Subject: Robotic lawn mower for next season

We assemble garden machines for a large tool brand that reopens our price every January. They want a robotic lawn mower for private gardens. It stays inside a boundary wire, finds its own way about and drives back to its dock. Plan for 20,000 a year. Works cost with battery must stay under 240 euros. The brand sells under several labels, so the colour on top must change without new tooling for the rest.

It cuts 220 mm wide and 20 to 60 mm high, and the owner sets the height by hand without tools. It runs 2.5 hours on a 20 V battery that the owner can replace, and it climbs 20 degrees. Ready to run it weighs 12 kg at most. Our carton leaves 700 x 480 x 300 mm for it.

The dock is already tooled. Its head is 100 mm wide and 20 mm thick, and reaches 70 mm into the mower's nose with its underside 71 mm above the ground. Two flat pads on that underside, 40 mm apart, give 21 V and 2.5 A.

The mower lives outdoors from March to November, gets hosed down (IP45) and runs into trees all day. EN 50636-2-107 applies, and the blades must stand still within 2 seconds of a stop or a lift. The body must take a push of 150 N, and so must the stop button. If the height is set by turning something, that takes 3 N m at its ends. Whatever keeps feet from the blades takes 50 N from the side. Owners change blades themselves, with one hand tool.

We have our own assembly hall and buy from the usual regional firms: sheet metal and tube, foundries and forges, machining, springs and fasteners, plastics and rubber of every kind, sintering, plating and painting, electronics and cable makers.

**Design reasoning**

**What the hill and the tree ask for**

I start with the slope at the weight limit. 12 kg on 20 degrees pulls back with 12 x 9.81 x sin 20 = 40 N. I add 0.15 of the weight for rolling in grass, 18 N, which makes 58 N. On wheels of 224 mm that is 6.5 N m, or 3.2 N m a wheel. In a turn on the slope one wheel may have to do it all. A bought 42 mm brushless gearmotor of 120:1 gives 4.5 N m lasting and 8 N m at peak, so it covers both cases. At 32 rpm the mower runs at 0.375 m/s.

Two driven wheels go at the back and two casters in front, with the cutter between them. Four driven wheels would grip better, but they need two more gearmotors, and the cost aim rules that out. A single front caster would be cheaper still, but it would stand on the centre line, where the dock's head comes in. So there are two, 131 mm either side.

The wheel size follows from the battery. The pack lies low at the tail, and its hood ends 84 mm above the ground. With the axle at 112 mm the gearmotors' undersides are at 91 mm and pass over it. Wheels of 160 mm would put the motors straight through the pack.

**A sealed box under a loose shell**

The hose and the trees want opposite things: a tight box, and a body that gives. If I sealed the outer body itself, it couldn't move. So a tub and a lid hold the battery, the motors and every board but the light's, with a 3.5 mm foam cord squeezed into a groove 2.3 mm deep. The whole outer shell floats over them on four rubber buffers. A separate nose bumper would be smaller, but it would miss a bump on the flank.

The buffers together give about 11.6 N/mm, an estimate still to be tested. The shell is about 2 kg of the 10.6 kg, so 8.6 kg must stop: 0.375 x √(8.6 / 11,600) = 10 mm. Through 120:1 the motors' rotors act like up to 12 kg more while the tyres grip, which makes 16 mm. The shell may move 12 mm backward. After that, fences on the lid catch it. Every other way it has 5 mm, so the mower backs and turns at only 0.15 m/s, which takes 4 mm, or 6 mm with the rotors. Unless early braking proves to take that up, the speeds must drop to 0.28 and 0.11 m/s. Magnets in the shell tell Hall sensors in the box that it has moved.

The tub is one moulding in PP-GF30, with the cutter's chimney, the drive collars, the battery bay, the caster towers and the foot guards in it. A folded steel chassis would need brackets for each of these and a sealant in every seam. PA6-GF30 would be stiffer, but in a piece this large the cheaper resin wins. I keep PA6-GF30 for small loaded parts such as the motor mounts, the caster forks and the cutter's carrier.

The large pieces that the sun sees are ASA, coloured in the mould, so none of them is painted. The coloured cover is a piece of its own on the grey skirt. A new label needs another pigment there, and in the dial and wheels if wanted.

**Cutting, and setting the height**

A rigid bar blade would pass every stone's blow into the shaft. Three small razors that swing on a disc give way, and each weighs only 2.6 g. At 3,000 rpm the tips run at 0.11 x 314 = 35 m/s. The disc sits directly on a 52 mm brushless motor, since a belt would add a wearing part. 0.16 N m at that speed is 50 W.

To set the height I could tilt the chassis or raise the cutter alone. Tilting would move the dock's contacts and the boundary coils too, so the cutter moves. A dial turns a drum with a helical ramp, and a pin on the motor's carrier lies on the ramp. 288 degrees give the 40 mm, in steps of 5. The carrier can also float at least 10 mm up off the ramp, when skids in front of the blades meet a bump.

Those skids decide the guides. They push up to 136 mm ahead of the two guide rods. A plain bush 35 mm long jams there once friction passes 35 / (2 x 136) = 0.13, and dry plastic on steel can do that. So the carrier runs on ball bushings, on 6 mm hardened rods. The right rod floats in slots, which take up the scatter between the mouldings. A rubber bellows closes the gap round the moving carrier.

**From shaft to lawn**

The tyre's middle is 60 mm outside the gearbox's face. I put a 6901 bearing in the motor mount close to the wheel, which cuts the overhang to 28 mm. With all 12 kg, or 118 N, on one wheel, the 12 mm shaft bends with 118 x 28 / 170 = 19 MPa.

The shaft's flat can't drive a plastic wheel directly. At 8 N m it presses with about 55 MPa on average. A sintered steel hexagon takes that, and passes it on to the wheel at about 4 MPa.

**Hands and feet**

Turned hard against its end, the dial puts 3 / 0.0295 = 102 N on a lug on the lid. A curved web about 30 mm long stands behind the lug, so the load goes along the web. The stop button lands on the console after 4 mm, so the 150 N doesn't go through the switch. Its two stems are guided over 38.5 mm, against a blow on its edge. Beside the blades hang two fins, 1.8 mm thick at the lower edge, with ribs outside that deepen upward from about 2 to 10 mm for the 50 N.

**Making it**

At 20,000 a year nearly every body part is injection moulded. That asks for draft, even walls, rounded roots, and slides only where a hole or groove runs sideways. Small pins and studs are headed from wire. Blades and contacts are stamped, tyres and bellows pressed. The disc's hub is turned from aluminium, for a true fit on the shaft. Motors, bearings, seals, buffers, switches and the pack are bought.

**Power and leads**

The pack holds 18 V x 5 Ah = 90 Wh. At an expected mean of 30 W that is 3 hours. A hardware latch cuts the cutter's supply and brakes the motors when the stop switch opens or both casters drop, without waiting for software. A lift by a side drops only one and leaves the blades turning, so the latch must be changed to trip on either; the model doesn't have that yet. The cutter's lead has a loop for its travel. The light and the two ultrasonic sensors plug into sealed sockets on the lid, and their leads let the shell rise 250 mm while plugged.

**Order of work**

The tub comes first, then the battery hood, drives, bellows, carrier and cutter, contacts and boards. The finished lid goes on with the dial at 20 mm, because only there does a gap in the ramp pass the lift pin. Casters, shell, wheels and battery follow. In service, two screws free the battery hatch and one screw each blade.

**Check against the brief**

- Cut of 220 mm, 20 to 60 mm high, no tools: met.
- Size: met, about 620 x 421 x 264 mm over the arches and the console frame, against 700 x 480 x 300 mm.
- Mass: 10.6 kg by estimate; the first machine must be weighed.
- 20 degrees: met for torque; grip on wet grass to be tested.
- 2.5 hours: 3 hours by estimate, to be tested.
- Dock: met; the slot is 112 mm wide for the head's 100 mm, and the pocket behind it ends over 90 mm in from the nose, for the head's 70 mm. The contacts, 40 mm apart, stand 3 mm proud of the rails that the head rides on, at 71 mm.
- Boundary wire, finding its way and the drive home: the bare boundary board and the two ultrasonic sensors are drawn; the boundary coils and the board's circuit have still to be drawn, and the software to be written and tried.
- IP45, EN 50636-2-107, and a season of sun and trees: to be tested.
- Blade stop in 2 s: the disc with rotor, 0.3 kg, counted as a full disc of 95 mm radius, needs at most 0.21 N m on average, and the motor peaks at 0.3. Braking fades as it slows, so to be tested. A lift by the nose drops both casters and trips the latch. A lift by a side drops one, which doesn't: missed until the latch answers to either. A lift by the tail drops none, so it doesn't stop the blades: missed. A tilt switch alone can't cure that, since it has to bear the slope's 20 degrees, and on level ground the drive wheels then hang 332 x sin 20 = 114 mm up. Before release it has to be worked out how the drive wheels' loss of load can trip the latch; the model has nothing that senses a lifted tail. After that change one caster in a hollow also trips the latch, so stray stops have to be tested.
- Dial, 3 N m: to be tested at the lugs.
- Push of 150 N: from the front the buffers take 139 N at full travel, from elsewhere 58 N, and the fences and the chassis's rear ears the rest; to be tested.
- Stop button and foot guards: to be tested.
- Colour: met, by the separate cover.
- Battery and blades changed by the owner: met; a 3 mm hexagon key does the blades.
- 240 euros: not costed; that needs quotes for all parts before release. Two gearmotors, unpainted mouldings, the PP tub and equal parts left and right serve it.

Weak spots: about 100 mm stays uncut beside each flank, the price of keeping blades away from feet. The bumper has only 2 mm in hand at full speed, and none if the rotors push on. The blades hang 3 mm under their shield's rim, so they still touch the top of a root. The stop button's bushes must be reamed in line after pressing, which is an extra step on the line.

design.py (build123d, millimetres) builds the pieces and their assembly, and ends with product, the parts list, where each made piece names the folder of its shop programs. Its other words: bodies: what moves as one, the first standing still; joins: how the copies of a body hold; joints: a tree, each at 0 in the pose drawn; holds_by: the pair that keeps a setting, or hand, or load; lifted: off the floor for this move; stops: copies that meet at the end of a range; couples: gears, screws, belts and cables; followers: pushed along until they touch; rolls: how it runs on the floor; springs: their two ends; cables: drawn only; order: each copy with the way it comes from, and how far; show: about six seconds of the product at work; along: threaded on before the wire is fixed; slings: cloth or cord fast to two bodies; yearly: how many are made in a year; spec: the ratings, loads, sizes and flows of such a product; turn: leaves its place by turning; drives: what moves each axis; tools: tool points with their payload; unit: two parts of one bought reducer or screw. Part 1 of 4:

FILE: design.py
"""Boundary-wire robotic lawn mower: 220 mm cut, 20 to 60 mm high, 20 V.

x runs across to the mower's left, y back from the drive axle, z up from the lawn.
"""
import math
from functools import cache

from build123d import *
from build123d.topology import SkipClean


ADD, CUT = Mode.ADD, Mode.SUBTRACT
DRAFT = 1.0
PIN_DRAFT = 0.6
SHUT_OFF = 4  # the lean of faces on which the two halves of a mould close
CORNER = 0.5  # walls meet with an inside radius of half their thickness
SMALL_CORNER = 1.2  # where there is no room for more
GATE_PAD = 0.4  # a gate on a slanted wall is cut off a flat pad
GLUE_GAP = 0.05
PRESS, SEAL_PRESS = 0.05, 0.35  # by so much a pin, and a rubber-cased seal, is larger than its seat

# ---- Thread-forming screws and their bosses
SCREW_CLEAR, SCREW_PILOT, SCREW_BOSS = 4.6, 3.2, 8.0  # for 4.2 screws
SMALL_CLEAR, SMALL_PILOT, SMALL_BOSS = 3.3, 2.2, 6.0  # for 2.9 screws
TRIM_CLEAR, TRIM_PILOT, TRIM_BOSS = 4.0, 2.7, 7.0  # for 3.5 screws

# ---- Axes
WHEEL_R = 112
AXLE_Z = WHEEL_R
CUTTER_Y = -226
CUT_RANGE = (20, 60)
CUT_HEIGHT = CUT_RANGE[0]  # the lid goes on and comes off at the lowest cut
RIM_Z = 148  # the joint between tub and lid
CONSOLE_Z = 226.7
CONSOLE_KNEE_Y = -84
CONSOLE_SLOPE = 10.5

# ---- Shell
SKIRT_WALL = 3.5
COVER_WALL = 3.3
SEAM = 0.4
DOME_DEPTH = COVER_WALL + 0.3  # the skirt's roof lies so deep under the cover's face
SKIRT_Z = 36
SKIRT_RISE = [(-240, SKIRT_Z), (-90, 45)]
TAIL_Z = 87
HULL_BASE = 16
# From nose to tail: foot (x, y), flare, shoulder (x, y, z), its radius, roof (x, y, z) twice, crown (x, y)
HULL = [
    ((0, -473), 4, (0, -467, 141), 11, (0, -395, 178), (0, -330, 203), (0, -260)),
    ((42, -471), 4, (40, -465, 141), 11, (36, -393, 179), (24, -329, 203), (8, -259)),
    ((80, -465), 4, (78, -459, 141), 12, (72, -388, 180), (44, -325, 204), (14, -256)),
    ((117, -453), 4, (114, -447, 139), 14, (101, -377, 177), (61, -316, 205), (19, -251)),
    ((152, -433), 4, (149, -428, 141), 17, (122, -362, 177), (74, -303, 207), (23, -243)),
    ((181, -398), 4, (178, -396, 149), 21, (139, -338, 187), (83, -283, 212), (25, -230)),
    ((197, -352), 4, (192, -350, 161), 25, (147, -305, 196), (88, -255, 218), (25, -212)),
    ((201, -295), 4, (192, -293, 174), 30, (147, -260, 207), (88, -222, 226), (25, -190)),
    ((199, -235), 3, (187, -232, 189), 35, (142, -210, 219), (86, -185, 235), (25, -165)),
    ((192, -170), 1, (177, -165, 212), 33, (136, -155, 234), (84, -145, 243), (25, -138)),
    ((180, -100), 0, (166, -97, 242), 24, (130, -97, 250), (82, -100, 251), (25, -110)),
    ((167, -35), 0, (158, -35, 257), 18, (124, -42, 258), (78, -58, 257), (25, -84)),
    ((160, 22), 0, (153, 20, 259), 16, (121, 6, 261), (72, -20, 260), (24, -62)),
    ((156, 70), 0, (148, 62, 236), 15, (114, 42, 262), (63, 6, 261), (21, -47)),
    ((143, 108), 0, (132, 97, 212), 12, (96, 66, 261), (50, 21, 261), (16, -38)),
    ((104, 128), 0, (96, 117, 205), 11, (67, 77, 261), (34, 28, 261), (11, -33)),
    ((52, 135), 0, (49, 123, 204), 11, (33, 80, 261), (17, 31, 261), (6, -31)),
    ((0, 136), 0, (0, 124, 204), 11, (0, 81, 261), (0, 32, 261), (0, -30))]
FLARE_Z = (42, 55, 65, 80)
CROWN_Z, CROWN_SLOPE = 264, 0.16
# The arch over a wheel at each x: (y, z) from its front foot to its rear foot
ARCH = {214: [(-184, 10), (-182, 70), (-175, 120), (-158, 174), (-131, 215), (-87, 248), (-30, 259), (14, 252), (24, 236), (28, 170), (36, 10)],
        202: [(-222, 10), (-198, 72), (-180, 124), (-162, 178), (-134, 220), (-89, 252), (-29, 261), (20, 253), (32, 235), (36, 170), (44, 10)],
        188: [(-290, 10), (-236, 76), (-190, 130), (-166, 181), (-135, 220), (-88, 252), (-27, 260), (27, 254), (41, 235), (45, 170), (53, 10)],
        166: [(-330, 10), (-275, 80), (-218, 138), (-179, 186), (-139, 223), (-88, 251), (-26, 260), (36, 256), (50, 236), (54, 170), (63, 10)],
        136: [(-340, 10), (-290, 80), (-234, 136), (-190, 182), (-144, 217), (-89, 243), (-24, 253), (42, 250), (56, 230), (61, 170), (70, 10)]}
ARCH_INSET = 2.5  # the arch's inside lies so far inboard, and keeps its wall where it runs into the flank
ARCH_SIDE = [(211, 0), (208, 130), (200, 265)]
WHEEL_WELL = [(-92, 26), (-122, 84), (-133, 134), (-129, 180), (-104, 222), (-66, 244), (-24, 248), (8, 239), (24, 226)]
WHEEL_WELL_X, WHEEL_WELL_BACK = 153, 116
ARCH_FACET, ARCH_FACET_DEPTH = [(171, -150), (156, -162), (172, -205), (202, -205), (209, -193), (191, -172), (179, -162)], 1.4  # in plan
ARCH_FACET_Z = 92  # it ends on a level step
NOSE_SLOT, NOSE_SLOT_Y, NOSE_SLOT_BEVEL = [(55, 68), (61, 84), (50, 106)], -465, 20
TAIL_PANEL = [(76, 103), (113, 118), (95, 194)]
TAIL_INNER_PANEL = [(74, 106), (101, 118), (83, 182)]
TAIL_CREASE = [(121, 157), (137, 162), (143, 167), (143, 170), (136, 165), (120, 160)]
TAIL_PANEL_DEPTH = (1, 1.5, 1.8)  # of the panel, the inner panel, and the fields in that
LABEL_FIELD = (162, 25, 155)  # width, height, z of its middle
SIGN_FIELDS, SIGN_PITCH, SIGN_FIELD = 4, 47, (44, 20, 126)
WING = [(60, 112), (78, 137), (150, 141), (186, 136), (193, 119), (154, 119), (150, 76), (120, 76)]
WING_TOP = [(60, 95), (150, 113), (183, 113), (200, 102)]
WING_BEVEL = [(128, 116), (146, 102)]  # y, z along its rear edge
WING_Z, WING_RIB_Z = 95, 78
WING_RIBS = (157, 163, 169, 175, 181)
# The cover's edge on the hull, from the nose to the tail
COVER_EDGE = [(0, -456, 146), (25, -456, 146), (45, -456, 145), (59, -458, 140), (72, -459, 128), (82, -459, 116), (94, -456, 114), (112, -449, 114), (132, -440, 116),
              (151, -428, 119), (167, -409, 122), (179, -393, 125), (187, -371, 128), (192, -350, 129), (194, -330, 124), (194, -308, 112), (194, -286, 100), (193, -260, 99),
              (191, -226, 105), (189, -209, 118), (186, -203, 150), (181, -197, 179), (173, -185, 201), (164, -160, 221), (156, -121, 238), (149, -70, 252), (144, -15, 258),
              (134, 21, 259), (118, 44, 259), (96, 58, 258), (70, 68, 256), (36, 70, 257), (0, 71, 257)]
VENTS = [[(-213, 149), (-231, 139), (-230, 122), (-216, 127)], [(-237, 137), (-261, 131), (-256, 115), (-236, 120)], [(-268, 130), (-307, 126), (-286, 112), (-263, 114)]]
POD_AT = (150, -367, 184)
POD_TOE, POD_RISE = 20, 4
POD = [(0, 14, 13, 19), (22, 14, 15, 22), (46, 12, 15, 26), (72, 9, 9, 26)]  # back from the face: half width on top, height, half width at the foot
POD_FOOT = -34
SONAR_D, SONAR_L, SONAR_RING = 14, 12, 17
SCOOP_DROP, SCOOP_SLOPE = 19, 11
SCOOP_WINDOW = [(100, -428), (140, -418), (172, -384), (170, -322), (128, -316), (112, -350)]
HOOD_CREASE = [(80, -335), (95, -362), (95, -388), (91, -414), (87, -440)]  # the hood is sunk between two bevels
HOOD_BEVEL, HOOD_SHIFT = (8, 2), (0, -4, -3)
BEZEL = [(0, -394), (40, -391), (70, -386), (84, -380), (89, -366), (91, -341), (97, -308), (107, -263), (112, -224), (107, -195), (97, -172), (92, -146), (92, -110),
         (92, -65), (90, -21), (83, 6), (66, 24), (40, 32), (0, 34)]
BEZEL_TOP = [(-410, 204, 11), (-350, 213, 12), (-280, 225, 12), (-215, 236, 10), (-145, 248, 7), (-70, 258, 3), (-5, 263, 2), (50, 263, 2)]  # y, z, fall to x = 125
BEZEL_LEAN = 9
BEZEL_EDGE = 4
WELL_TOP = [(0, -318), (40, -316), (70, -305), (86, -278), (92, -230), (86, -186), (77, -146), (74, -90), (72, -30), (68, 4), (52, 19), (26, 23), (0, 24)]
WELL_FOOT = [(0, -286), (30, -286), (52, -282), (61, -266), (62, -228), (62, -186), (61, -146), (60, -90), (59, -30), (57, -2), (46, 9), (24, 11), (0, 11)]
WELL_DEPTH = 36
CONSOLE_GAP = 4
NAME_PLATE = (104, 14, -353)
VISOR = [(0, -381), (40, -378), (68, -372), (79, -362), (83, -338), (88, -308), (93, -282), (88, -282), (78, -305), (64, -319), (44, -327), (0, -330)]
VISOR_DEPTH, VISOR_RIBS, VISOR_RIB_ANGLE, VISOR_RIB_W = 0.6, 23, 5, 2.4  # a fan of ribs about the dial
LIGHT_Z, LIGHT_W, LIGHT_H, LENS_T = 191, 148, 11, 2.3
LENS_RIM, LENS_GATE = 6, (4, 4, 1.8)  # the rim reaches through the bezel's wall, and is gated behind it: x, width, depth
TRAY_Y, TRAY_MOUTH, TRAY_LEDGE, LAMP_LEAD_D = -371, (145, 8), (142, 6.4), 3.6  # the lens is a tray in which the light board is potted
TAIL_STRIP = (128, 11, 59)
TAIL_STRIP_T = 1.8
COVER_SCREWS = [(60, -424), (156, -296), (128, -130), (118, 8)]
BEZEL_SCREWS = [(62, -345), (99, -232), (82.5, -50)]
TRIM_WELL = 12  # from the hull down to a screw's seat
TRIM_SEAT = 2.4
POSTS = [(133, -250), (130, 54)]
POST_D, POST_H, POST_PLATE, POST_LEG = 20, 40, 2, 10
LEG_GUSSET_T = 2.2  # at its top
LEG_GUSSET_REACH, LEG_GUSSET_TOE = 55, 9  # fore and aft of a buffer's leg, and at its foot toward the middle
FLANGE = 3
POST_Z = RIM_Z + FLANGE
# The buffers, 11.6 N/mm together, stop the chassis from its full 0.375 m/s in 10 mm; it backs and turns at 0.15 m/s, which takes 4
BUMPER_STROKE, BUMPER_TRAVEL = 12, 5  # of the shell backward, and every other way
BUMPER_MAGNETS, BUMPER_MAGNET = [(48, -351)], (10, 5)
BUMPER_MAGNET_Z, MAGNET_CUP = 163.5, 15
FENCE_T, FENCE_H = 2.6, 10  # round each magnet's cup
SHELL_LEAD, SHELL_LEAD_HOLE = (0, -345), 20  # the lamp's plug passes it
SPRUE_AT, SPRUE_HOLE = (103, -152), 10  # the skirt's sprue is drilled out here
COVER_SPRUE_AT, COVER_SPRUE_HOLE = (10, TAIL_STRIP[2]), 8  # and the cover's here, under the tail strip
BEZEL_GATE, GATE_RELIEF = (14, 0.9), (20, 2, 1.6)  # under the cover's edge: width, room behind the bezel, and the wall that is left over it

# ---- Chassis; only its tail, hatch and comb show
TUB_W, TUB_FRONT, TUB_BACK, TUB_R = 228, -385, 96, 40
TUB_WALL, TUB_DRAFT = 3.5, 1.5
TUB_EDGE_R = 3  # round the deck and the step
TUB_Z = 48
TUB_BILGE = [(83, TUB_Z), (121, 72)]
DECK_Z, STEP_Y = 100, -104  # the floor over the cutter
FLOOR_Z = TUB_Z + TUB_WALL
FLANGE_W = 14.6
CORD_D, CORD_GROOVE, CORD_DEPTH = 3.5, 3.8, 2.3
FLANGE_Z = RIM_Z - CORD_DEPTH - FLANGE
LID_SCREWS = [(45, -394.2), (123.2, -318), (123.2, -205), (123.2, -140), (123.2, -60), (90.8, 102.2)]
TAB_AT, EAR_D = (135, -165), 26
EAR_HORN = 10  # the rear ears reach back to the skirt, and stop it before it meets a tyre
RIB_T, RIB_H = 2, 8
FLOOR_RIBS_X, FLOOR_RIBS_Y, WALL_RIBS_Y = (44, 94), (-315, -140, -78), (-315, -250, -200, -140, -78, 48)
COMB_TEETH, COMB_PITCH, COMB_Y, COMB_Z = 10, 27, -90, 32
GUARD_L, GUARD_T, GUARD_DRAFT = 200, 1.8, 0.5  # the outer teeth run forward beside the blades
GUARD_X, GUARD_SHELF, GUARD_CORNER = (COMB_TEETH - 1) / 2 * COMB_PITCH, 19, 1.5
GUARD_RIBS_Y, GUARD_RIB_DEPTH = (-280, -240, -200, -160, -120, COMB_Y), (3, 12)  # at the lower edge and at the deck
HATCH_W, HATCH_H, HATCH_Z, HATCH_Y = 136, 35, 69, 108
HATCH_DEPTH, HATCH_WALL = 11, 2.4
HATCH_SCREW_X = 61
BAY_W, BAY_H, BAY_RIM = 100, 25.5, 3.5
GASKET_T, GASKET_W, GASKET_SQUEEZED, GASKET_WINDOW = 4, 4, 2.6, (BAY_W + 0.5, BAY_H + 0.5)
PACK_W, PACK_L, PACK_H = 98, 140, 24  # ten 18650 cells, two deep
PACK_Z, PACK_Y = HATCH_Z - PACK_H / 2, HATCH_Y + GASKET_SQUEEZED - 0.2 - PACK_L / 2
CRADLE_W, CRADLE_Y, CRADLE_WALL = 99, (-62, 70), 2.8
CRADLE_Z, CRADLE_TOP = 62, PACK_Z + PACK_H + 0.3
CRADLE_SCREWS = [(58.5, -42), (58.5, 52)]
SOCKET_SIZE, SOCKET_SCREW_X = (40, 14, 14), 13
SOCKET_Y = PACK_Y - PACK_L / 2 - SOCKET_SIZE[1] / 2
SWITCH_AT, SWITCH_CUTOUT, SWITCH_SEAL = (70, 10), (13, 19.4), 0.6  # the isolator, for carrying and service
SWITCH_POCKET, SWITCH_Z, SWITCH_PANEL = (21, 28), TUB_Z + 7, 1.4
GROMMET_D, GROMMET_BORE = 12.5, 2.8  # for M12 membrane grommets
CHARGE_LEADS, VENT_AT = [(11, -348)], (0, 66)
SHELL_SOCKETS = [(0, -319, -90), (28, -319, 0), (-28, -319, 180)]  # lamp, left and right sonar: x, y, and the way that the lead leaves
SHELL_PLUG = (15, 18)  # its lead leaves so high over the lid, and so far from the socket
HOLDER_W, HOLDER_Y, HOLDER_Z, HOLDER_T = 122, (-446, -374), 60, 2.8
HOLDER_SCREWS, CONTACT_SCREWS = [(28, -366)], [(20, -394)]
CONTACT_W, CONTACT_T, CONTACT_BEND_R = 14, 0.25, 2
CONTACT_LEGS, CONTACT_BENDS = (20, 20, 21), (32, -64)
CONTACT_TAIL, CONTACT_LEAD_HOLE = 12, (2, 8)
RAIL_Z, RAIL_Y = 71, (-442, -429, -404)  # the dock's head rides on rails, 3 under the contacts' crests

# ---- Boards
PCB, BOARD_R, BOARD_HOLE = 1.6, 2, 3.2
MAIN_SIZE, MAIN_AT = (170, 104), (0, -96, 126)
MAIN_HOLES = [(78, -44), (40, 44)]
FRONT_SIZE, FRONT_AT = (217, 26), (0, -341, 144)
FRONT_HOLES = [(60, 0)]
DISPLAY_SIZE, DISPLAY_AT = (108, 58), (0, -121, 201)
DISPLAY_HOLES = [(48, -23), (48, 23)]
LIGHT_SIZE, LIGHT_BOARD_Y = (143, 7.6), -377
LIGHT_LEDS, LIGHT_PITCH = 8, 17

# ---- Lid and console
LID_WALL, LID_DECK_Z = 3.4, 160
LID_RIBS_Y = (-166, 12)
HUMP_W, HUMP_Y, HUMP_R, HUMP_DRAFT = 192, (-304, 30), 24, 3
PLATFORM_R, PLATFORM_Z, WELL_CORNER = 45, 203.5, 1
CONSOLE_SEAM = (104, 112, -223)
KEYPAD_SIZE, KEYPAD_Y, KEYPAD_T = (104, 66), -120, 1
KEYPAD_SLOPE, KEYPAD_SINK, KEYPAD_RIM, KEYPAD_BEVEL = 6, 3.2, 1.5, 40  # it lies in a tray that is deep behind and shallow in front
WINDOW_SIZE, WINDOW_R, WINDOW_V = (76, 26), 3, -9
WINDOW_PANE = (WINDOW_SIZE[0] - 0.4, WINDOW_SIZE[1] - 0.4)
KEYS, KEY_PITCH, KEY_V = 4, 23, 19
RAIN_STUDS, STUD_D, STUD_L, STUD_HEAD = [(5.5, -2)], 3, 8, 6
STUD_GLAND = (5.4, 0.8)  # for an O-ring 3 x 1
STOP_FOOT = [(43, -73), (35, -12)]
STOP_TOP = [(24, -65), (30, -24)]
STOP_GABLE = [(-80, 256), (-38, 260.5), (-6, 249.5)]  # y, z
STOP_NOTCHES = [[(23, -66.5), (41, -74)], [(19, -18), (25, -11)]]  # in plan: between the cheeks in front, and for the fingers behind
STOP_Z, STOP_TOP_Z, STOP_WALL, STOP_TRAVEL = CONSOLE_Z + 4, 259, 2.7, 4
STOP_RIBS, STOP_RIB_PITCH, STOP_LAND = 9, 5.5, 1.6
STOP_STEMS, STOP_STEM_D, STOP_COLLAR, STOP_GROOVE = [(19, -44)], 5, (7, 1), (4, 0.75)
# The stems' bushes close in their seats, and are reamed in line after pressing
STOP_TUBE_Z, STOP_SEAL, STOP_BUSH = (199.5, 241), (5, 9, 3), (5.2, 7, 5)  # a bush at each end of each tube, so that a blow on the cap's edge can't wedge it
STOP_SEAT_Z = STOP_TUBE_Z[1] + STOP_TRAVEL + 0.5 + STOP_COLLAR[1]
STOP_STEM_Z, STOP_STEM_SEAT = (STOP_TUBE_Z[0] - 2.5, STOP_SEAT_Z + 9), STOP_STEM_D - 2 * PRESS
STOP_SWITCH_AT, STOP_PLUNGER_Z = (0, -44), 248
STOP_SPRING = dict(wire=1.2, outer=20, coils=7, free=48)
DIAL_D, DIAL_Z, DIAL_TOP, DIAL_WALL, DIAL_FLUTES = 69, 207.3, 230, 2.4, 40
DIAL_CAP_D, DIAL_CAP_T = 46, 1.6
DIAL_STEP, DIAL_LEAD = 5, 50  # mm of cut from notch to notch, and in a full turn
DIAL_MARKS = [(cut - CUT_HEIGHT) * 360 / DIAL_LEAD for cut in range(CUT_RANGE[0], CUT_RANGE[1] + 1, DIAL_STEP)]  # clockwise
DIAL_SWING = DIAL_MARKS[-1]
DIAL_ROOF = DIAL_TOP - DIAL_CAP_T - DIAL_WALL
DETENT_R, BALL_D, NOTCH_W, NOTCH_PAD = 21, 5, 3.4, 1.4
BALL_Z = DIAL_ROOF - NOTCH_PAD - math.sqrt(BALL_D**2 - NOTCH_W**2) / 2
DETENT_SEAT = 206
DETENT_SPRING = dict(wire=0.6, outer=4.8, coils=10, free=22)
DIAL_LUG_R, DIAL_LUG = 29.5, 3
SPINDLE_D, SPINDLE_FLAT, SPINDLE_TOP, BEARER_Z = 11, 4.3, 220.5, 209
SPINDLE_GLAND, SEAL_LEAD_IN = (13.4, 3.1), (1, 20)  # for an O-ring 11 x 1.5; length and angle of the cones that lead it in
SPINDLE_GROOVE, SPINDLE_FLAT_Z = (9, 1.15), BEARER_Z + 3  # the drum hangs in the lid by a DIN 6799 clip

# ---- Height unit and cutter; the heights of carrier, lift pin and cutter count from the blades
DRUM_R, DRUM_CORE_R, DRUM_Z, DRUM_TOP, DRUM_WALL = 34, 27, 140, 192, 2.2
RAMP_SWEEP = (6, DIAL_SWING + 10)  # degrees from the lift pin, which passes the gap when the lid goes on
LIFT_PIN_D, LIFT_PIN_L, LIFT_PIN_Z, LIFT_PIN_R = 4, 20, 125.5, 28.5
RAMP_Z = CUT_HEIGHT + LIFT_PIN_Z - LIFT_PIN_D / 2 * math.hypot(1, DIAL_LEAD / (2 * math.pi * LIFT_PIN_R)) - 0.02
FLOAT = 10
CARRIER_R, CARRIER_WALL, CARRIER_FOOT, CARRIER_FLOOR, CARRIER_RIM = 41.5, 2.4, 28, 3, 104
ROD_X, ROD_D, ROD_L, ROD_Z = 80, 6, 100, 97
ROD_SLOT = 1.4  # the right rod floats across in slots, and takes up the scatter between the mouldings
LINEAR_BUSH, GUIDE_GROOVE, GUIDE_SPAN = (ROD_D, 12, 35), (11.5, 1.1), 27  # LM6LUU, its two grooves for DIN 471 rings, and the length over them
GUIDE_D, GUIDE_BORE, GUIDE_L = 16.4, LINEAR_BUSH[1] - PRESS, 24.4  # the seat lies between the rings, which hold the bushing when the nylon swells
GUIDE_FOOT, GUIDE_TOP, GUIDE_SEAT = CARRIER_RIM - LINEAR_BUSH[2] / 2, CARRIER_RIM + LINEAR_BUSH[2] / 2, (CARRIER_RIM - GUIDE_L / 2, CARRIER_RIM + GUIDE_L / 2)
GUIDE_RINGS_Z = (CARRIER_RIM - GUIDE_SPAN / 2, CARRIER_RIM + GUIDE_SPAN / 2 - GUIDE_GROOVE[1])
ROD_SEAT, GUIDE_STOP_Z = CUT_RANGE[0] + GUIDE_FOOT, CUT_RANGE[1] + FLOAT + GUIDE_TOP
ARM_TOP, ARM_ROOT = 116, 20  # two webs to each guide, from so far either side of the cup's middle
CHIMNEY_R, CHIMNEY_Z, CHIMNEY_WALL = 57, 118, 3.5
RING_R, RING_T, RING_SCREW_R, RING_SCREW_COUNT = (54, 70), 2, 65, 6
BELLOWS_R, BELLOWS_WALL, BELLOWS_FOLDS = (43.2, 53.5), 0.85, 5
BELLOWS_LIP, LIP_SQUEEZED, CUFF = 1.8, 1.5, (41.1, 43.2, 7)  # the cuff is stretched over the carrier
SHIELD_R, SHIELD_WALL, SHIELD_SCREW_R, SHIELD_HOLE_R = 116, 3, 33.5, 26
SHIELD_FLAT_R, SHIELD_RIM_Z = 62, 3
SKID_ANGLES, SKID_REACH, SKID_SLOPE = (9, 19, 29), 22, 35  # either side of the front; they lift the cutter over what passes under the skirt
CUTTER_MOTOR, MOTOR_RINGS = (52, 38), (20, 45)  # the bores of an O-ring inside its screws and of one outside them
FACE_CORD, FACE_GLAND = 1.5, (2.1, 1.15)
CUTTER_SHAFT_D, CUTTER_FLAT, CUTTER_SCREW_R, CUTTER_SEAL = 8, 3.5, 19, (16, 5)
HUB_D, HUB_Z, HUB_TOP, HUB_PILOT, HUB_RIM, HUB_SCREW_R, HUB_SET_Z = 36, 10, 21.5, (14, 3), (23, 28, 3.5), 13, 15.5
HUB_HOLE, HUB_CHAMFER, HUB_END_HOLE, SHAFT_THREAD_L = (7, 8.5), 0.4, 4.5, 10
CUT_WIDTH = 220
BLADE_L, BLADE_W, BLADE_T, BLADE_EYE, BLADE_HOLE, BLADE_BEVEL, BLADE_LAND = 35, 18, 0.6, 10, 5.8, 20, 0.05
BLADE_R = CUT_WIDTH / 2 - BLADE_L + BLADE_EYE
DISC_R, DISC_WALL, DISC_Z, DISC_CONE = 95, 2.6, 1.2, (20, 44)
PIVOT_HEAD, PIVOT_SHOULDER, PIVOT_THREAD, PIVOT_SOCKET, PIVOT_RELIEF = (10, 2.6), (5.5, 1.3), (4, 6), (3, 1.8), (3.1, 1)

# ---- Drive wheels; their sizes count outward from the tyre's inner face
TYRE_X, TYRE_W, TREAD_R, LUGS, LUG_ROOT, LUG_TIP = 160, 48, 103, 24, 7, 3
TYRE_STRETCH = 0.022
RIM_R, RIM_WALL, RIM_KEYS, RIM_FLANGE = 92, 3, 6, (96, 3)
WEB_Z, WEB_T, WHEEL_RIBS = 20, 3.4, 10
WHEEL_HUB, WHEEL_BOSS = (20, 8, 28), 27.4  # the steel hexagon: across its flats, from, to
WHEEL_TURN = 30
SPOKES, CAP_Z, CAP_WALL, CAP_SINK = 5, 47.5, 2.5, 9
CAP_BOSS_R, CAP_BOSS_H, SPOKE_GROOVE = 27, 0.5, (31, 78, 6)  # the groove: from, to, width
CAP_MOUTH = [(27, 9), (69, 39), (79, 14)]
CAP_WINDOW = [(35, 7), (60, 19), (63, 6)]
CAP_LAND, CAP_LEAD_IN, CAP_GATE_FLAT = 1, 1.5, 0.6  # under each window's edge, at the foot of the rim, and where the gate is cut off it
HOOK_W, HOOK_T, HOOK_BARB, HOOK_LEAN, HOOK_PLAY = 9.5, 1.8, 0.6, 0.25, 0.25
GEARBOX_X, GEARMOTOR_D, GEARBOX_L, WHEEL_MOTOR_L, GEAR_RATIO = 124, 42, 44, 50, 120
GEARBOX_PILOT, GEARBOX_SCREW_R, PILOT_RING = (22, 2), 18, 26  # an O-ring lies between pilot and screws
SHAFT_D, SHAFT_FLAT, HUB_PLAY = 12, 5, 0.1
SHAFT_PLAY = 0.03  # the shaft is ground to 12 f7, and slides through its bearing, so that no press force passes the gears
COLLAR_D, COLLAR_GLAND = (42.6, 50), (45.2, 2.7)  # the gland takes an O-ring 42 x 2
MOUNT_T, MOUNT_L, MOUNT_SCREWS = 4, 41, [(17, 27), (17, -27)]
BEARING, WHEEL_SEAL = (12, 24, 6), (12, 26, 6)  # 6901 and its lip seal

# ---- Casters
CASTERS = [(131, -352)]
CASTER_R, CASTER_W, CASTER_TRAIL, CASTER_DROP = 38, 30, 20, 8
TOWER_Z, TOWER_D, TOWER_RIB_SPLAY = 92, 17, 30
BUSH_BORE, BUSH_D, BUSH_L, BUSH_FLANGE = 10, 12, 11, (18, 1)  # longer than the drop, so collar and washer keep the bushes in
STEM_D, STEM_Z, STEM_COLLAR, STEM_HOLE = BUSH_BORE - 0.15, 77, (15, 2), (8.5, 10.5)
LIFT_MAGNET, STEM_WASHER, MAGNET_ROOM = (20, 5), (4.3, 12, 1), 21.5
FORK_Z, FORK_T, FORK_GAP = 79, 3.8, 33
PIN_D, PIN_L, PIN_HEAD = 6, 45.5, (10, 2)
FORK_OUT = FORK_GAP / 2 + 4.2
STEM_SEAT_Z = TOWER_Z - BUSH_FLANGE[1] - STEM_COLLAR[1]
STEM_TOP, PIN_CLIP_Z = FLANGE_Z + BUSH_FLANGE[1] + CASTER_DROP, -2 * FORK_OUT - 0.2
PIN_GROOVE = (5, 0.75)  # for a DIN 6799 clip

# ---- Plugs on the boards, from each board's middle
PLUG_H = 9
MAIN_PLUGS = {"battery": (-14, 44), "switch": (12, 44), "left drive": (62, 44), "right drive": (-62, 44), "cutter": (-46, -44), "charger": (-78, -14),
              "stop": (0, 26), "display": (60, -44), "boundary": (72, -20), "shell": (-10, -44)}
FRONT_PLUG = (24, 7)
DISPLAY_PLUGS = {"main": (28, 23), "rain": (-28, 23), "keypad": (0, 21)}  # all on its underside


def both(places):
    """Each place on the left, and its twin on the right."""
    return [(side * x, *rest) for x, *rest in places for side in (1, -1)]


def whole(half):
    """An outline from its left half."""
    return [*half, *[(-x, y) for x, y in reversed(half) if x]]


def around(radius, count, start=0, at=(0, 0)):
    """Places evenly spaced on a circle."""
    return [(at[0] + radius * math.cos(a), at[1] + radius * math.sin(a)) for a in (math.radians(start + 360 * k / count) for k in range(count))]


def slope(degrees):
    return math.tan(math.radians(degrees))


def outline(points, radius=0, plane=Plane.XY):
    """A polygon with round corners, as a face on a plane."""
    face = Face(Wire.make_polygon([(*p, 0) for p in points]))
    face = face if face.normal_at().Z > 0 else Face(Wire.make_polygon([(*p, 0) for p in reversed(points)]))
    return plane * (face.fillet_2d(radius, face.vertices()) if radius else face)


def prism(face, length, draft=0):
    """A flat face drawn along its normal (against it if length is negative), narrowing by the draft."""
    face = face if length > 0 else -face
    way = face.normal_at() * abs(length)
    return Solid.extrude_taper(face, way, draft) if draft else Solid.extrude(face, way)


def cone(d, z0, z1, draft=DRAFT, at=(0, 0)):
    """A pin, boss or hole that is d across at z0 and widens toward z1."""
    plane, high = Plane((*at, z0), z_dir=(0, 0, z1 - z0)), abs(z1 - z0)
    return Solid.make_cone(d / 2, d / 2 + high * slope(draft), high, plane) if draft else Solid.make_cylinder(d / 2, high, plane)


def face_gland(bore, z0, z1):
    """The groove for an O-ring in a flat face, from its floor at z0."""
    return cone(bore - 0.3 + 2 * FACE_GLAND[0], z0, z1, 5).cut(cone(bore - 0.3, z1, z0, 5))


def waisted(d, z0, z1, draft=PIN_DRAFT):
    """A bore that is d across at its middle, where the mould's two pins meet."""
    return cone(d, (z0 + z1) / 2, z0, draft).fuse(cone(d, (z0 + z1) / 2, z1, draft))


def slab(width, length, z0, z1, radius=0, draft=DRAFT, at=(0, 0)):
    """A pad, rib or pocket that is width by length at z0 and widens toward z1."""
    grow = abs(z1 - z0) * slope(draft)
    corners = [(at[0] + u * (width / 2 + grow), at[1] + v * (length / 2 + grow)) for u, v in ((1, 1), (-1, 1), (-1, -1), (1, -1))]
    return prism(outline(corners, radius and radius + grow, Plane.XY.offset(z1)), z0 - z1, draft)


def oblong(d, length, z0, z1, draft=DRAFT):
    """A hole that is d across, drawn out along x by length."""
    sections = []
    for z in (z0, z1):
        r = d / 2 + abs(z - z0) * slope(draft)
        ends = [Edge.make_three_point_arc((way * length / 2, -way * r, z), (way * (length / 2 + r), 0, z), (way * length / 2, way * r, z)) for way in (1, -1)]
        sections.append(Wire([ends[0], Edge.make_line(ends[0] @ 1, ends[1] @ 0), ends[1], Edge.make_line(ends[1] @ 1, ends[0] @ 0)]))
    return Solid.make_loft(sections, ruled=True)


class Peg(BasePartObject):
    """A cone() as a feature."""

    def __init__(self, d, z0, z1, draft=DRAFT, mode=ADD):
        super().__init__(part=cone(d, z0, z1, draft), mode=mode)


class Pad(BasePartObject):
    """A slab() as a feature."""

    def __init__(self, width, length, z0, z1, radius=0, draft=DRAFT, mode=ADD):
        super().__init__(part=slab(width, length, z0, z1, radius, draft), mode=mode)


class Turned(BasePartObject):
    """A profile of (radius, z) revolved about z."""

    def __init__(self, profile, mode=ADD):
        super().__init__(part=Solid.revolve(outline(profile, plane=Plane.XZ), 360, Axis.Z), mode=mode)


def flowing(points, degree=3):
    """The smooth line that a control polygon steers, from its first point to its last."""
    spans = len(points) - degree
    return Edge.make_bspline(points, [0] * degree + [k / spans for k in range(spans + 1)] + [1] * degree, degree)


def ring(half, steps=None):
    """A closed smooth line through the points of its left half, from the centre line in front to the centre line behind."""
    half = [Vector(p) for p in half]
    steps = steps or [1] * (len(half) - 1)
    ends = [Vector(half[1].X / steps[0], 0, 0), Vector(-half[-2].X / steps[-1], 0, 0)]
    left = Edge.make_spline(half, ends, parameters=[sum(steps[:k]) for k in range(len(half))], scale=False)
    return Wire([left, left.mirror(Plane.YZ)])


def chords(half):
    return [math.dist(a, b) for a, b in zip(half, half[1:])]


def heading(half, k):
    """The way that a ring runs at point k of its left half."""
    if k in (0, len(half) - 1):
        return Vector(-1 if k else 1, 0, 0)
    return ((Vector(half[k + 1]) - Vector(half[k])).normalized() + (Vector(half[k]) - Vector(half[k - 1])).normalized()).normalized()


def grown(half, by):
    """The left half of a ring in plan, moved outward."""
    return [Vector(p) + heading(half, k).cross(Vector(0, 0, 1)) * by for k, p in enumerate(half)]


def creases(solid, least=60):
    """The edges at which two faces of a solid meet at more than so many degrees."""
    normals = {}
    for face in solid.faces():
        for edge in face.edges():
            normals.setdefault(edge, []).append(face.normal_at(edge @ 0.5))
    return ShapeList(edge for edge, pair in normals.items() if len(pair) == 2 and pair[0].get_angle(pair[1]) > least)


def roots_at(builder, z):
    """The edges at which the last feature stands on a level face."""
    return builder.edges(Select.LAST).filter_by_position(Axis.Z, z - 0.01, z + 0.01)


def paired(solid):
    return [solid, solid.mirror(Plane.YZ)]


def console_z(y):
    return CONSOLE_Z + min(y - CONSOLE_KNEE_Y, 0) * slope(CONSOLE_SLOPE)


def on_console(edges, lift):
    """Those of the edges that lie in the console's face, lifted."""
    return edges.filter_by(lambda edge: all(abs((edge @ t).Z - console_z((edge @ t).Y) - lift) < 0.01 for t in (0.2, 0.5)))


def below_console(lift):
    """All that lies under the console's face, lifted."""
    side = [(-500, 0), (200, 0), (200, CONSOLE_Z + lift), (CONSOLE_KNEE_Y, CONSOLE_Z + lift), (-500, console_z(-500) + lift)]
    return prism(outline(side, plane=Plane.YZ.offset(-250)), 500)


# ---- The skin: forms that skirt, cover and bezel are cut from
@cache
def hull(depth=0.0):
    """The body's outer form, or the form that lies so deep under it."""
    net, lines = [], 46
    for foot, flare, shoulder, radius, roof, inner, crown in HULL:
        foot, shoulder, roof = Vector(*foot, HULL_BASE), Vector(shoulder), Vector(roof)
        out = Vector(foot.X - crown[0], foot.Y - crown[1]).normalized() * flare
        wall = [foot + (shoulder - foot) * ((z - HULL_BASE) / (shoulder.Z - HULL_BASE)) for z in (HULL_BASE, *FLARE_Z, shoulder.Z - 2 * radius)]
        brow = shoulder + (roof - shoulder).normalized() * min(2 * radius, 0.65 * (roof - shoulder).length)
        line = flowing([*(p + out * f for p, f in zip(wall, (1.3, 1.2, 1, 0, 0, 0))), shoulder, brow, roof, inner, (*crown, CROWN_Z + CROWN_SLOPE * crown[1])], 2)
        net.append([Vector(line.geom_adaptor().Value(j / (lines - 1))) for j in range(lines)])
    rings = []
    for j in range(lines):
        half = [station[j] for station in net]
        normals = [heading(half, k).cross(s[min(j + 1, lines - 1)] - s[max(j - 1, 0)]).normalized() for k, s in enumerate(net)]
        if j == 0:
            normals = [Vector(n.X, n.Y, 1) for n in normals]
        if j == lines - 1:
            normals = [Vector(0, 0, 1)] * len(net)
        rings.append(ring([p - n * depth for p, n in zip(half, normals)]))
    return Solid.make_loft(rings)


@cache
def hull_z(x, y):
    return max(p.Z for p, _ in hull().find_intersection_points(Axis((abs(x) or 0.1, y, 0), (0, 0, 1))))


@cache
def arch(depth=0.0):
    """The left wheel's arch."""
    sections = []
    for x, line in ARCH.items():
        x -= ARCH_INSET if depth == SKIRT_WALL else 0
        line = [Vector(x, *p) for p in line]
        inward = [(line[min(k + 1, len(line) - 1)] - line[max(k - 1, 0)]).normalized().cross(Vector(1, 0, 0)) for k in range(len(line))]
        moved = [p + n * depth for p, n in zip(line, inward)]
        front, rear = (Vector(x, moved[k].Y, line[k].Z - depth) for k in (0, -1))
        sections.append(Wire([flowing([front, *moved[1:-1], rear]), Edge.make_line(rear, front)]))
    side = [Vector(x - depth, -400, z) for x, z in ARCH_SIDE]
    beside = Wire.make_polygon([side[2], (260, -400, side[2].Z), (260, -400, side[0].Z), side[0]], close=False)
    form = Solid.make_loft(sections).cut(Solid.extrude(Face(Wire([Edge.make_three_point_arc(*side), *beside.edges()])), (0, 600, 0))).solid()
    return form.fillet(CORNER * depth, [creases(form).sort_by(SortBy.LENGTH)[-1]]) if depth == SKIRT_WALL else form


@cache
def cover_zone(grow=0.0):
    """The part of the hull that the orange cover takes; its sides cross the skin squarely, and stand nearly upright at the tail."""
    skin = max(hull().faces(), key=lambda f: f.center().X)
    points, normals = [], []
    for k, p in enumerate(COVER_EDGE):
        n = skin.normal_at(Vector(p))
        n = Vector(max(n.X, slope(SHUT_OFF)) if p[0] else 0, n.Y if k < len(COVER_EDGE) - 2 else slope(SHUT_OFF), max(n.Z, 0.3)).normalized()
        points.append(Vector(p) + heading(COVER_EDGE, k).cross(n).normalized() * grow)
        normals.append(n)
    outer, inner = ([p + n * reach for p, n in zip(points, normals)] for reach in (9, -9))
    top = [(p.X * 1.2, -300 + (p.Y + 300) * 1.2, 310) for p in outer]
    bottom = [(p.X * 0.8, CUTTER_Y + (p.Y - CUTTER_Y) * 0.8, 70) for p in inner]
    return Solid.make_loft([ring(r, chords(COVER_EDGE)) for r in (bottom, inner, outer, top)], ruled=True)


def sloping_loft(half_low, half_high, low, high):
    """A funnel between two rings that lie parallel to the crown, low and high above it."""
    return Solid.make_loft([ring([(p.X, p.Y, CROWN_Z + CROWN_SLOPE * p.Y + lift) for p in half], chords(WELL_TOP if len(half) == len(WELL_TOP) else BEZEL))
                            for half, lift in ((half_low, low), (half_high, high))], ruled=True)


def bezel_plan(grow=0.0):
    """The bezel's leaning outer wall; BEZEL is its line 22 under the crown."""
    return sloping_loft(grown(BEZEL, grow + 18 * slope(BEZEL_LEAN)), grown(BEZEL, grow - 40 * slope(BEZEL_LEAN)), -40, 18)


def bezel_roof(depth=0.0):
    sections = []
    for y, z, fall in BEZEL_TOP:
        left, right = (125, y, z - depth - fall), (-125, y, z - depth - fall)
        sides = Wire.make_polygon([right, (-125, y, 120), (125, y, 120), left], close=False)
        sections.append(Wire([Edge.make_bezier(left, (0, y, z - depth + fall), right), *sides.edges()]))
    return Solid.make_loft(sections)


def bezel_body(depth=0.0):
    body = (bezel_plan(-depth) & bezel_roof(depth)).solid()
    return body.fillet(BEZEL_EDGE - depth, body.faces().sort_by(Axis.Z)[-1].edges())


def console_well(grow=0.0):
    """The funnel in the bezel through which the console shows."""
    foot, top = grown(WELL_FOOT, grow), grown(WELL_TOP, grow)
    return sloping_loft([a + (a - b) * 0.4 for a, b in zip(foot, top)], [b + (b - a) * 0.2 for a, b in zip(foot, top)], 8 - 1.4 * WELL_DEPTH, 8 + 0.2 * WELL_DEPTH)


POD_PLANE = Location(POD_AT, (0, 0, -POD_TOE))


def pod(depth=0.0):
    """The left sonar pod; its face looks inward and a little up."""
    sections = []
    for k, (back, top, high, foot) in enumerate(POD):
        lean = slope(POD_RISE) if k == 0 else slope(35) if k == len(POD) - 1 else 0
        y = back + depth * (1 if k == 0 else -1.2 if k == len(POD) - 1 else 0)
        shift = -back * slope(POD_TOE) * 0.7
        half = [(foot - depth + 3, POD_FOOT - depth), (top - depth + 3, high - depth - 7), (top - depth - 1, high - depth), (0, high - depth)]
        points = [(u + shift, y + z * lean * (1 if k == 0 else -1), z) for u, z in whole(half)]
        sections.append(Wire([flowing(points, 2), Edge.make_line(points[-1], points[0])]))
    return POD_PLANE * Solid.make_loft(sections)


def scoop(depth=0.0):
    """The hollow that keeps the hood out of the left sonar's beam."""
    floor = outline([(-15 - depth, 1 + depth), (-19 - depth, -75), (50, -75), (50, 1 + depth)], 2 + depth)
    mouth = outline([(-33 - depth, 9 + depth), (-37 - depth, -75), (50, -75), (50, 9 + depth)], 4 + depth, Plane.XY.offset(30))
    return POD_PLANE * Location((0, 0, -SCOOP_DROP - depth), (SCOOP_SLOPE, 0, 0)) * Solid.make_loft([floor.outer_wire(), mouth.outer_wire()], ruled=True)


SONAR_PLACES = [Location((side * POD_AT[0], *POD_AT[1:]), (0, 0, -side * POD_TOE)) * Rot(90 - POD_RISE, 0, 0) for side in (1, -1)]  # z looks out of the pod


def wing(depth=0.0):
    """The left ledge behind the tyre."""
    plan = outline(WING, 4, Plane.XY.offset(70 - depth))
    plan = Face(plan.outer_wire().offset_2d(-depth)) if depth else plan
    above = outline([*((x, z - depth) for x, z in WING_TOP), (WING_TOP[-1][0], 140), (WING_TOP[0][0] - 10, 140), (WING_TOP[0][0] - 10, WING_TOP[0][1] - depth)], plane=Plane.XZ)
    bevel = [(y - depth / 2, z - depth) for y, z in WING_BEVEL]
    behind = outline([*bevel, (bevel[1][0], 140), (bevel[0][0], 140)], plane=Plane.YZ)
    return Solid.extrude_taper(plan, (0, 0, 55), 2).cut(prism(above, -200), prism(behind, 200))


def stalk(d, z0, z1, draft, at):
    """A cone() that is lofted, to meet the lofted skin."""
    return Solid.make_loft([Wire.make_circle(d / 2 + abs(z1 - z0) * t * slope(draft), Plane((*at, z0 + (z1 - z0) * t))) for t in (0, 0.5, 1)])


def plug(points, radius, z0, z1, draft):
    """A polygon lofted from z0, narrowing toward z1, to meet the lofted skin."""
    base = outline(points, radius).outer_wire()
    return Solid.make_loft([Pos(0, 0, z0 + (z1 - z0) * t) * base.offset_2d(-0.01 - abs(z1 - z0) * t * slope(draft)) for t in (0, 0.5, 1)])


def leg_gusset(foot, top, x, y):
    """The web that carries a bump from a buffer's leg into the skirt: level toward the nose or the tail, slanted toward the middle."""
    outward = 1 if y > 0 else -1
    sections = [Wire.make_rect(LEG_GUSSET_T - 2 * (top - z) * slope(PIN_DRAFT), LEG_GUSSET_REACH + inward, Plane((x, y + outward * (LEG_GUSSET_REACH - inward) / 2, z)))
                for inward, z in ((LEG_GUSSET_TOE, foot), (LEG_GUSSET_REACH, top))]
    return Solid.make_loft(sections, ruled=True)


def trim_seat(x, y):
    """The height at which a boss of cover or bezel stands in the skirt's well."""
    return round(hull_z(x, y) - TRIM_WELL)


@cache
def skirt_outside():
    recess = cover_zone(SEAM).cut(hull(DOME_DEPTH))
    wells = [stalk(TRIM_BOSS + 1.5, trim_seat(*p), trim_seat(*p) + 22, 3, p) for p in both(COVER_SCREWS + BEZEL_SCREWS)]
    facet = plug(ARCH_FACET, 0, ARCH_FACET_Z, 240, -DRAFT).cut(arch(ARCH_FACET_DEPTH))
    return hull().fuse(*paired(arch().cut(facet))).cut(recess).fuse(*paired(wing())).cut(*wells)


@cache
def skirt_inside():
    """The room under the skirt with its bosses and ribs, and the windows in its roof."""
    step = cover_zone(SEAM + SKIRT_WALL).cut(hull(DOME_DEPTH + SKIRT_WALL))
    room = hull(SKIRT_WALL).fuse(*paired(arch(SKIRT_WALL))).cut(step).fuse(*paired(wing(SKIRT_WALL)))
    tail = outline(whole([(260, 0), (260, WING_Z), (144, WING_Z), (136, TAIL_Z)]), plane=Plane.XZ.offset(-200))
    side = [(-550, -20), (210, -20), (210, SKIRT_RISE[-1][1]), *reversed(SKIRT_RISE), (-550, SKIRT_Z)]
    ground = prism(outline(side, plane=Plane.YZ.offset(-280)), 560).fuse(prism(tail, 200) & prism(outline([(10, 0), (200, 0), (200, 110), (20, 110)], plane=Plane.YZ.offset(-300)), 600))
    opening = Solid.make_loft([ring([(p.X, p.Y, z) for p in grown(WELL_TOP, by)], chords(WELL_TOP)) for by, z in ((5, 170), (0, 275))], ruled=True)
    windows = [opening, *paired(plug(SCOOP_WINDOW, 8, 130, 205, SHUT_OFF)), stalk(SHELL_LEAD_HOLE, 205, 170, 3, SHELL_LEAD)]
    room = room.fuse(ground).fuse(*windows)
    wells = [stalk(TRIM_BOSS + 5.5, trim_seat(*p) - TRIM_SEAT, trim_seat(*p) + 22, 3, p).cut(cone(TRIM_CLEAR, trim_seat(*p) + 1, trim_seat(*p) - 4, 3, p))
             for p in both(COVER_SCREWS + BEZEL_SCREWS)]
    foot = POST_Z + POST_H
    legs = [stalk(POST_LEG, foot, hull_z(*p) + 8, PIN_DRAFT, p).fuse(leg_gusset(foot + 1, hull_z(*p) + 7, *p))
            .cut(cone(6, foot + 8.5, foot - 1, 0, p), stalk(4.9, hull_z(*p) + 9, foot + 8, PIN_DRAFT, p)) for p in both(POSTS)]
    cups = [stalk(MAGNET_CUP, BUMPER_MAGNET_Z, hull_z(*p) + 5, DRAFT, p)
            .cut(cone(BUMPER_MAGNET[0] + 2 * GLUE_GAP, BUMPER_MAGNET_Z + BUMPER_MAGNET[1], BUMPER_MAGNET_Z - 1, 0, p), stalk(8.4, hull_z(*p) + 6, BUMPER_MAGNET_Z, PIN_DRAFT, p)) for p in both(BUMPER_MAGNETS)]
    ribs = [slab(1.5, 15, WING_RIB_Z, WING_TOP[1][1] - 1, draft=PIN_DRAFT, at=(x, 128.2)) for x, in both([(x,) for x in WING_RIBS])]
    return room.cut(*wells, *legs, *cups, *ribs)

@cache
def skirt_side_cuts():
    """Left and right wheel well, the dock's slot in the nose, and the three levels that are sunk in the tail."""
    def well(x, grow):
        line = [Vector(x, y, z) + Vector(0, y, z - AXLE_Z).normalized() * grow for y, z in WHEEL_WELL]
        back = Wire.make_polygon([line[-1], (x, WHEEL_WELL_BACK + grow, line[-1].Z - 6), (x, WHEEL_WELL_BACK + grow, 26 - grow), line[0]], close=False)
        return Wire([Edge.make_spline(line), *back.edges()])

    wheel = Solid.make_loft([well(WHEEL_WELL_X, 0), well(WHEEL_WELL_X + 100, 1.5)], ruled=True)
    mouth = outline(whole(NOSE_SLOT), 7, Plane.XZ.offset(-NOSE_SLOT_Y)).outer_wire()
    slot = Solid.make_loft([Pos(0, -reach) * mouth.offset_2d(reach * slope(NOSE_SLOT_BEVEL)) for reach in (12, -10)], ruled=True)
    width, height, z = LABEL_FIELD
    sign_w, sign_h, sign_z = SIGN_FIELD
    fields = [(0, z, width, height), *[((k - (SIGN_FIELDS - 1) / 2) * SIGN_PITCH, sign_z, sign_w, sign_h) for k in range(SIGN_FIELDS)]]
    levels = [[(whole(TAIL_PANEL), 6), (TAIL_CREASE, 0), ([(-x, z) for x, z in TAIL_CREASE], 0)], [(whole(TAIL_INNER_PANEL), 4)],
              [([(x + u * w / 2, z + v * h / 2) for u, v in ((1, 1), (-1, 1), (-1, -1), (1, -1))], 1) for x, z, w, h in fields]]
    panels = [Compound([prism(outline(p, r, Plane.XZ.offset(-190)), 112) for p, r in level]).cut(hull(depth)) for level, depth in zip(levels, TAIL_PANEL_DEPTH)]
    return [*paired(wheel), slot, *panels]


def make_skirt():
    """The grey bumper shell: skirt, wheel arches, tail, wings, and the roof that carries cover and bezel."""
    with SkipClean(), BuildPart() as skirt:
        add(skirt_outside())
        add(skirt_inside(), mode=CUT)
        for cut in skirt_side_cuts():
            add(cut, mode=CUT)
        add(stalk(SPRUE_HOLE, hull_z(*SPRUE_AT) - 15, hull_z(*SPRUE_AT) + 5, 0, SPRUE_AT), mode=CUT)
    return skirt.part


def trim_bosses(places, roof):
    """Bosses that hang from a roof into the skirt's wells."""
    return [stalk(TRIM_BOSS, trim_seat(*p), roof(*p) + 6, PIN_DRAFT, p).cut(cone(TRIM_PILOT, trim_seat(*p) + 8.2, trim_seat(*p) - 1, 0, p)) for p in both(places)]


def hood_hollow():
    """Its floor is the hull, shifted down and forward, so that it runs out on the nose."""
    run, rise = HOOD_BEVEL
    edges = [[Vector(x + way * run, y, hull_z(x + way * run / 2, y) + way * 1.5 * rise) for way in (-1, 1)] for x, y in HOOD_CREASE]
    edges.append([2 * last - before for last, before in zip(edges[-1], edges[-2])])
    sections = [Wire.make_polygon([(x, low.Y, z) for x, z in whole([(low.X, low.Z), (high.X, high.Z), (high.X, 230)])]) for low, high in edges]
    return Solid.make_loft(sections).cut(Pos(HOOD_SHIFT) * hull())


@cache
def cover_outside():
    return hull().cut(hood_hollow()).cut(*paired(scoop())).fuse(*paired(pod()))


@cache
def cover_inside():
    (width, room, wall), y = GATE_RELIEF, BEZEL[-1][1]
    relief = plug(whole([(width / 2, y - 6), (width / 2, y - 1 + room)]), 1.5, hull_z(0, y) - 6, hull_z(0, y) - wall, SHUT_OFF)
    return hull(COVER_WALL).cut(*paired(scoop(COVER_WALL))).fuse(*paired(pod(COVER_WALL))).cut(*trim_bosses(COVER_SCREWS, hull_z)).fuse(bezel_plan(SEAM)).fuse(relief)


def gills():
    return [prism(outline(vent, 1.5, Plane.YZ.offset(182)), 26) for vent in VENTS]


def make_cover():
    """The orange cover with its two sonar pods and three gills on each flank."""
    with SkipClean(), BuildPart() as cover:
        add(cover_outside())
        add(cover_zone(), mode=Mode.INTERSECT)
        add(cover_inside(), mode=CUT)
        add([twin for gill in gills() for twin in paired(gill)], mode=CUT)
        with Locations(*SONAR_PLACES):
            Peg(SONAR_D + 2 * GLUE_GAP, -5, 3, 0, mode=CUT)
            Peg(SONAR_D - 1, (SONAR_D - 1 - SONAR_RING) / 2, 0.5, 45, mode=CUT)
        add(stalk(COVER_SPRUE_HOLE, hull_z(*COVER_SPRUE_AT) - 10, hull_z(*COVER_SPRUE_AT) + 5, 0, COVER_SPRUE_AT), mode=CUT)
    return cover.part


@cache
def bezel_outside():
    plate = slab(*NAME_PLATE[:2], 200, 230, 1.5, 0, (0, NAME_PLATE[2]))
    fan = [Pos(0, CUTTER_Y) * Rot(0, 0, (k - (VISOR_RIBS - 1) / 2) * VISOR_RIB_ANGLE) * slab(VISOR_RIB_W, 100, 190, 240, draft=0, at=(0, -130)) for k in range(VISOR_RIBS)]
    half = outline(VISOR, plane=Plane.XY.offset(195))
    visor = prism(half, 40).fuse(prism(half, 40).mirror(Plane.YZ)).clean()
    field = Compound(visor.cut(*fan).solids()).cut(bezel_roof(VISOR_DEPTH))
    (gate_w, gate_depth), tail = BEZEL_GATE, BEZEL[-1][1]
    foot = hull_z(0, tail) - DOME_DEPTH
    gate_pad = slab(gate_w + 2, 3, foot + gate_depth + 0.5, foot - 2, at=(0, tail - 3.2 + GATE_PAD))
    return bezel_body().cut(console_well()).cut(field).cut(plate.cut(bezel_roof(VISOR_DEPTH + 0.4))).fuse(gate_pad)


@cache
def bezel_inside():
    room = bezel_body(COVER_WALL).cut(console_well(COVER_WALL * 1.15)).solid()
    room = room.fillet(CORNER * COVER_WALL, room.faces().sort_by(Axis.Z)[-1].inner_wires()[0].edges())
    return room.fuse(hull(DOME_DEPTH - 0.2).cut(console_well(COVER_WALL * 1.15))).cut(*trim_bosses(BEZEL_SCREWS, lambda x, y: hull_z(x, y) + 22)).fuse(below_console(CONSOLE_GAP) & slab(150, 330, 245, 150, draft=0, at=(0, -138)))


def light_form(width, height, y0, y1, draft=0):
    """A round-ended bar on the light's axis, narrowing from y0 to y1."""
    corners = whole([(width / 2, LIGHT_Z - height / 2), (width / 2, LIGHT_Z + height / 2)])
    return prism(outline(corners, height / 2 - 1, Plane.XZ.offset(-y0)), y0 - y1, draft)


def light_window(grow=0.0, y0=-420, y1=-368):
    return light_form(LIGHT_W + 2 * grow, LIGHT_H + 2 * grow, y0, y1)


def make_bezel():
    """The dark frame round the console, with the visor that holds the light."""
    with SkipClean(), BuildPart() as bezel:
        add(bezel_outside())
        add(bezel_inside(), mode=CUT)
        add(light_window(GLUE_GAP), mode=CUT)
    return bezel.part


def tail_strip_plan():
    width, length, y = TAIL_STRIP
    return plug(whole([(width / 2 + 1, y - length / 2 - 1), (width / 2 + 1, y + length / 2 + 1)]), 4, 240, 275, 3)


def make_tail_strip():
    """The dark red reflector behind the console."""
    with SkipClean(), BuildPart() as strip:
        add(tail_strip_plan())
        add(hull(-TAIL_STRIP_T), mode=Mode.INTERSECT)
        add(hull(-GLUE_GAP), mode=CUT)
    return strip.part


def make_light_lens():
    """The opal lens in the visor; behind it a tray, with a ledge for the light board."""
    pocket = (light_form(*TRAY_LEDGE, LIGHT_BOARD_Y, BEZEL[0][1], PIN_DRAFT) & bezel_plan(-LENS_T - 0.2)).split(Plane.YZ).solid()
    pocket = pocket.fillet(CORNER * LENS_T, [edge for edge in creases(pocket) if edge.center().X > 1 and edge.center().Y < LIGHT_BOARD_Y - 1])
    gate_x, gate_w, gate_depth = LENS_GATE
    with BuildPart() as lens:
        add(light_form(LIGHT_W + 0.2, LIGHT_H + 0.2, -372, -420, PIN_DRAFT))
        add(bezel_plan(0.2), mode=Mode.INTERSECT)
        add(slab(gate_w + 2, 40, LIGHT_Z - LIGHT_H / 2 - GATE_PAD, LIGHT_Z - 4, draft=0, at=(gate_x, BEZEL[0][1])) & bezel_plan(gate_depth + 0.3 - LENS_RIM))
        add(bezel_plan(-LENS_RIM), mode=CUT)
        add(light_form(LIGHT_W - 0.1, LIGHT_H - 0.1, BEZEL[0][1], TRAY_Y, PIN_DRAFT) & bezel_plan(1 - LENS_RIM))
        add(paired(pocket), mode=CUT)
        add(light_form(*TRAY_MOUTH, TRAY_Y, LIGHT_BOARD_Y, PIN_DRAFT), mode=CUT)
    return lens.part


def lamp_potting():
    """Poured into the tray over the board and the end of its lead."""
    with BuildPart() as resin:
        add(light_form(*(side - GLUE_GAP for side in TRAY_MOUTH), TRAY_Y - 0.5, LIGHT_BOARD_Y + PCB, PIN_DRAFT))
        with Locations(Location((0, TRAY_Y, LIGHT_Z), (90, 0, 0))):
            Peg(LAMP_LEAD_D + 0.2, 0, TRAY_Y - LIGHT_BOARD_Y, 0, mode=CUT)
    return resin.part


# ---- The sealed chassis
def tub_plan(grow, z):
    return outline(whole([(TUB_W / 2 + grow, TUB_FRONT - grow), (TUB_W / 2 + grow, TUB_BACK + grow)]), TUB_R + grow, Plane.XY.offset(z))


@cache
def tub_form(depth=0.0):
    """Deep at the back for battery and drives, shallow over the cutter."""
    top = RIM_Z - CORD_DEPTH if not depth else RIM_Z
    body = prism(tub_plan(-depth, top), TUB_Z + depth - top, TUB_DRAFT)
    step = [(STEP_Y + depth, DECK_Z + depth), (STEP_Y + depth + 2, TUB_Z - 5), (TUB_FRONT - 10, TUB_Z - 5), (TUB_FRONT - 10, DECK_Z + depth)]
    (x0, z0), (x1, z1) = TUB_BILGE
    bilge = [(x0 - (x1 - x0) / 4, z0 - (z1 - z0) / 4 + 1.2 * depth), (x1, z1 + 1.2 * depth), (x1, z0 - 10), (x0 - (x1 - x0) / 4, z0 - 10)]
    step = outline(step, CORNER * TUB_WALL + depth, Plane.YZ.offset(-TUB_W))
    body = body.cut(prism(step, 2 * TUB_W), *paired(prism(outline(bilge, plane=Plane.XZ.offset(-STEP_Y + 10)), -TUB_W - 20))).solid()
    corners = [edge for edge in creases(body, 45) if edge.bounding_box().min.Z < top - 1 and (depth or edge.center().Y < STEP_Y + 3)]
    return body.fillet(CORNER * TUB_WALL if depth else TUB_EDGE_R, corners)


def on_board(at, holes):
    return [(at[0] + x, at[1] + y) for x, y in both(holes)]


CUTTER_AT = (0, CUTTER_Y)
RODS = both([(ROD_X, CUTTER_Y)])
RING_SCREWS = around(RING_SCREW_R, RING_SCREW_COUNT, 30, CUTTER_AT)
DRIVES = [Location((side * GEARBOX_X, 0, AXLE_Z), (0, side * 90, 0)) for side in (1, -1)]  # z runs outward from each gearbox's face
HATCH = Location((0, HATCH_Y, HATCH_Z), (-90, 0, 0))  # z runs back from the bay's mouth


def tub_ribs():
    """A grid on the floor, and uprights on the side walls."""
    deck = DECK_Z + TUB_WALL
    across = [slab(TUB_W, RIB_T, (deck if y < STEP_Y else FLOOR_Z + RIB_H) + RIB_H, TUB_Z, draft=PIN_DRAFT, at=(0, y)) for y in FLOOR_RIBS_Y]
    along = [slab(RIB_T, STEP_Y - TUB_FRONT, deck + RIB_H - 1, DECK_Z, draft=PIN_DRAFT, at=(x, (STEP_Y + TUB_FRONT) / 2)) for x, in both([(x,) for x in FLOOR_RIBS_X])]
    uprights = [slab(RIB_H, RIB_T - 0.6, FLANGE_Z, TUB_Z, draft=PIN_DRAFT, at=place) for place in both([(TUB_W / 2 - RIB_H / 2 - 1, y) for y in WALL_RIBS_Y])]
    return Compound(across[0].fuse(*across[1:], *along, *uprights).solids()) & tub_form(1)
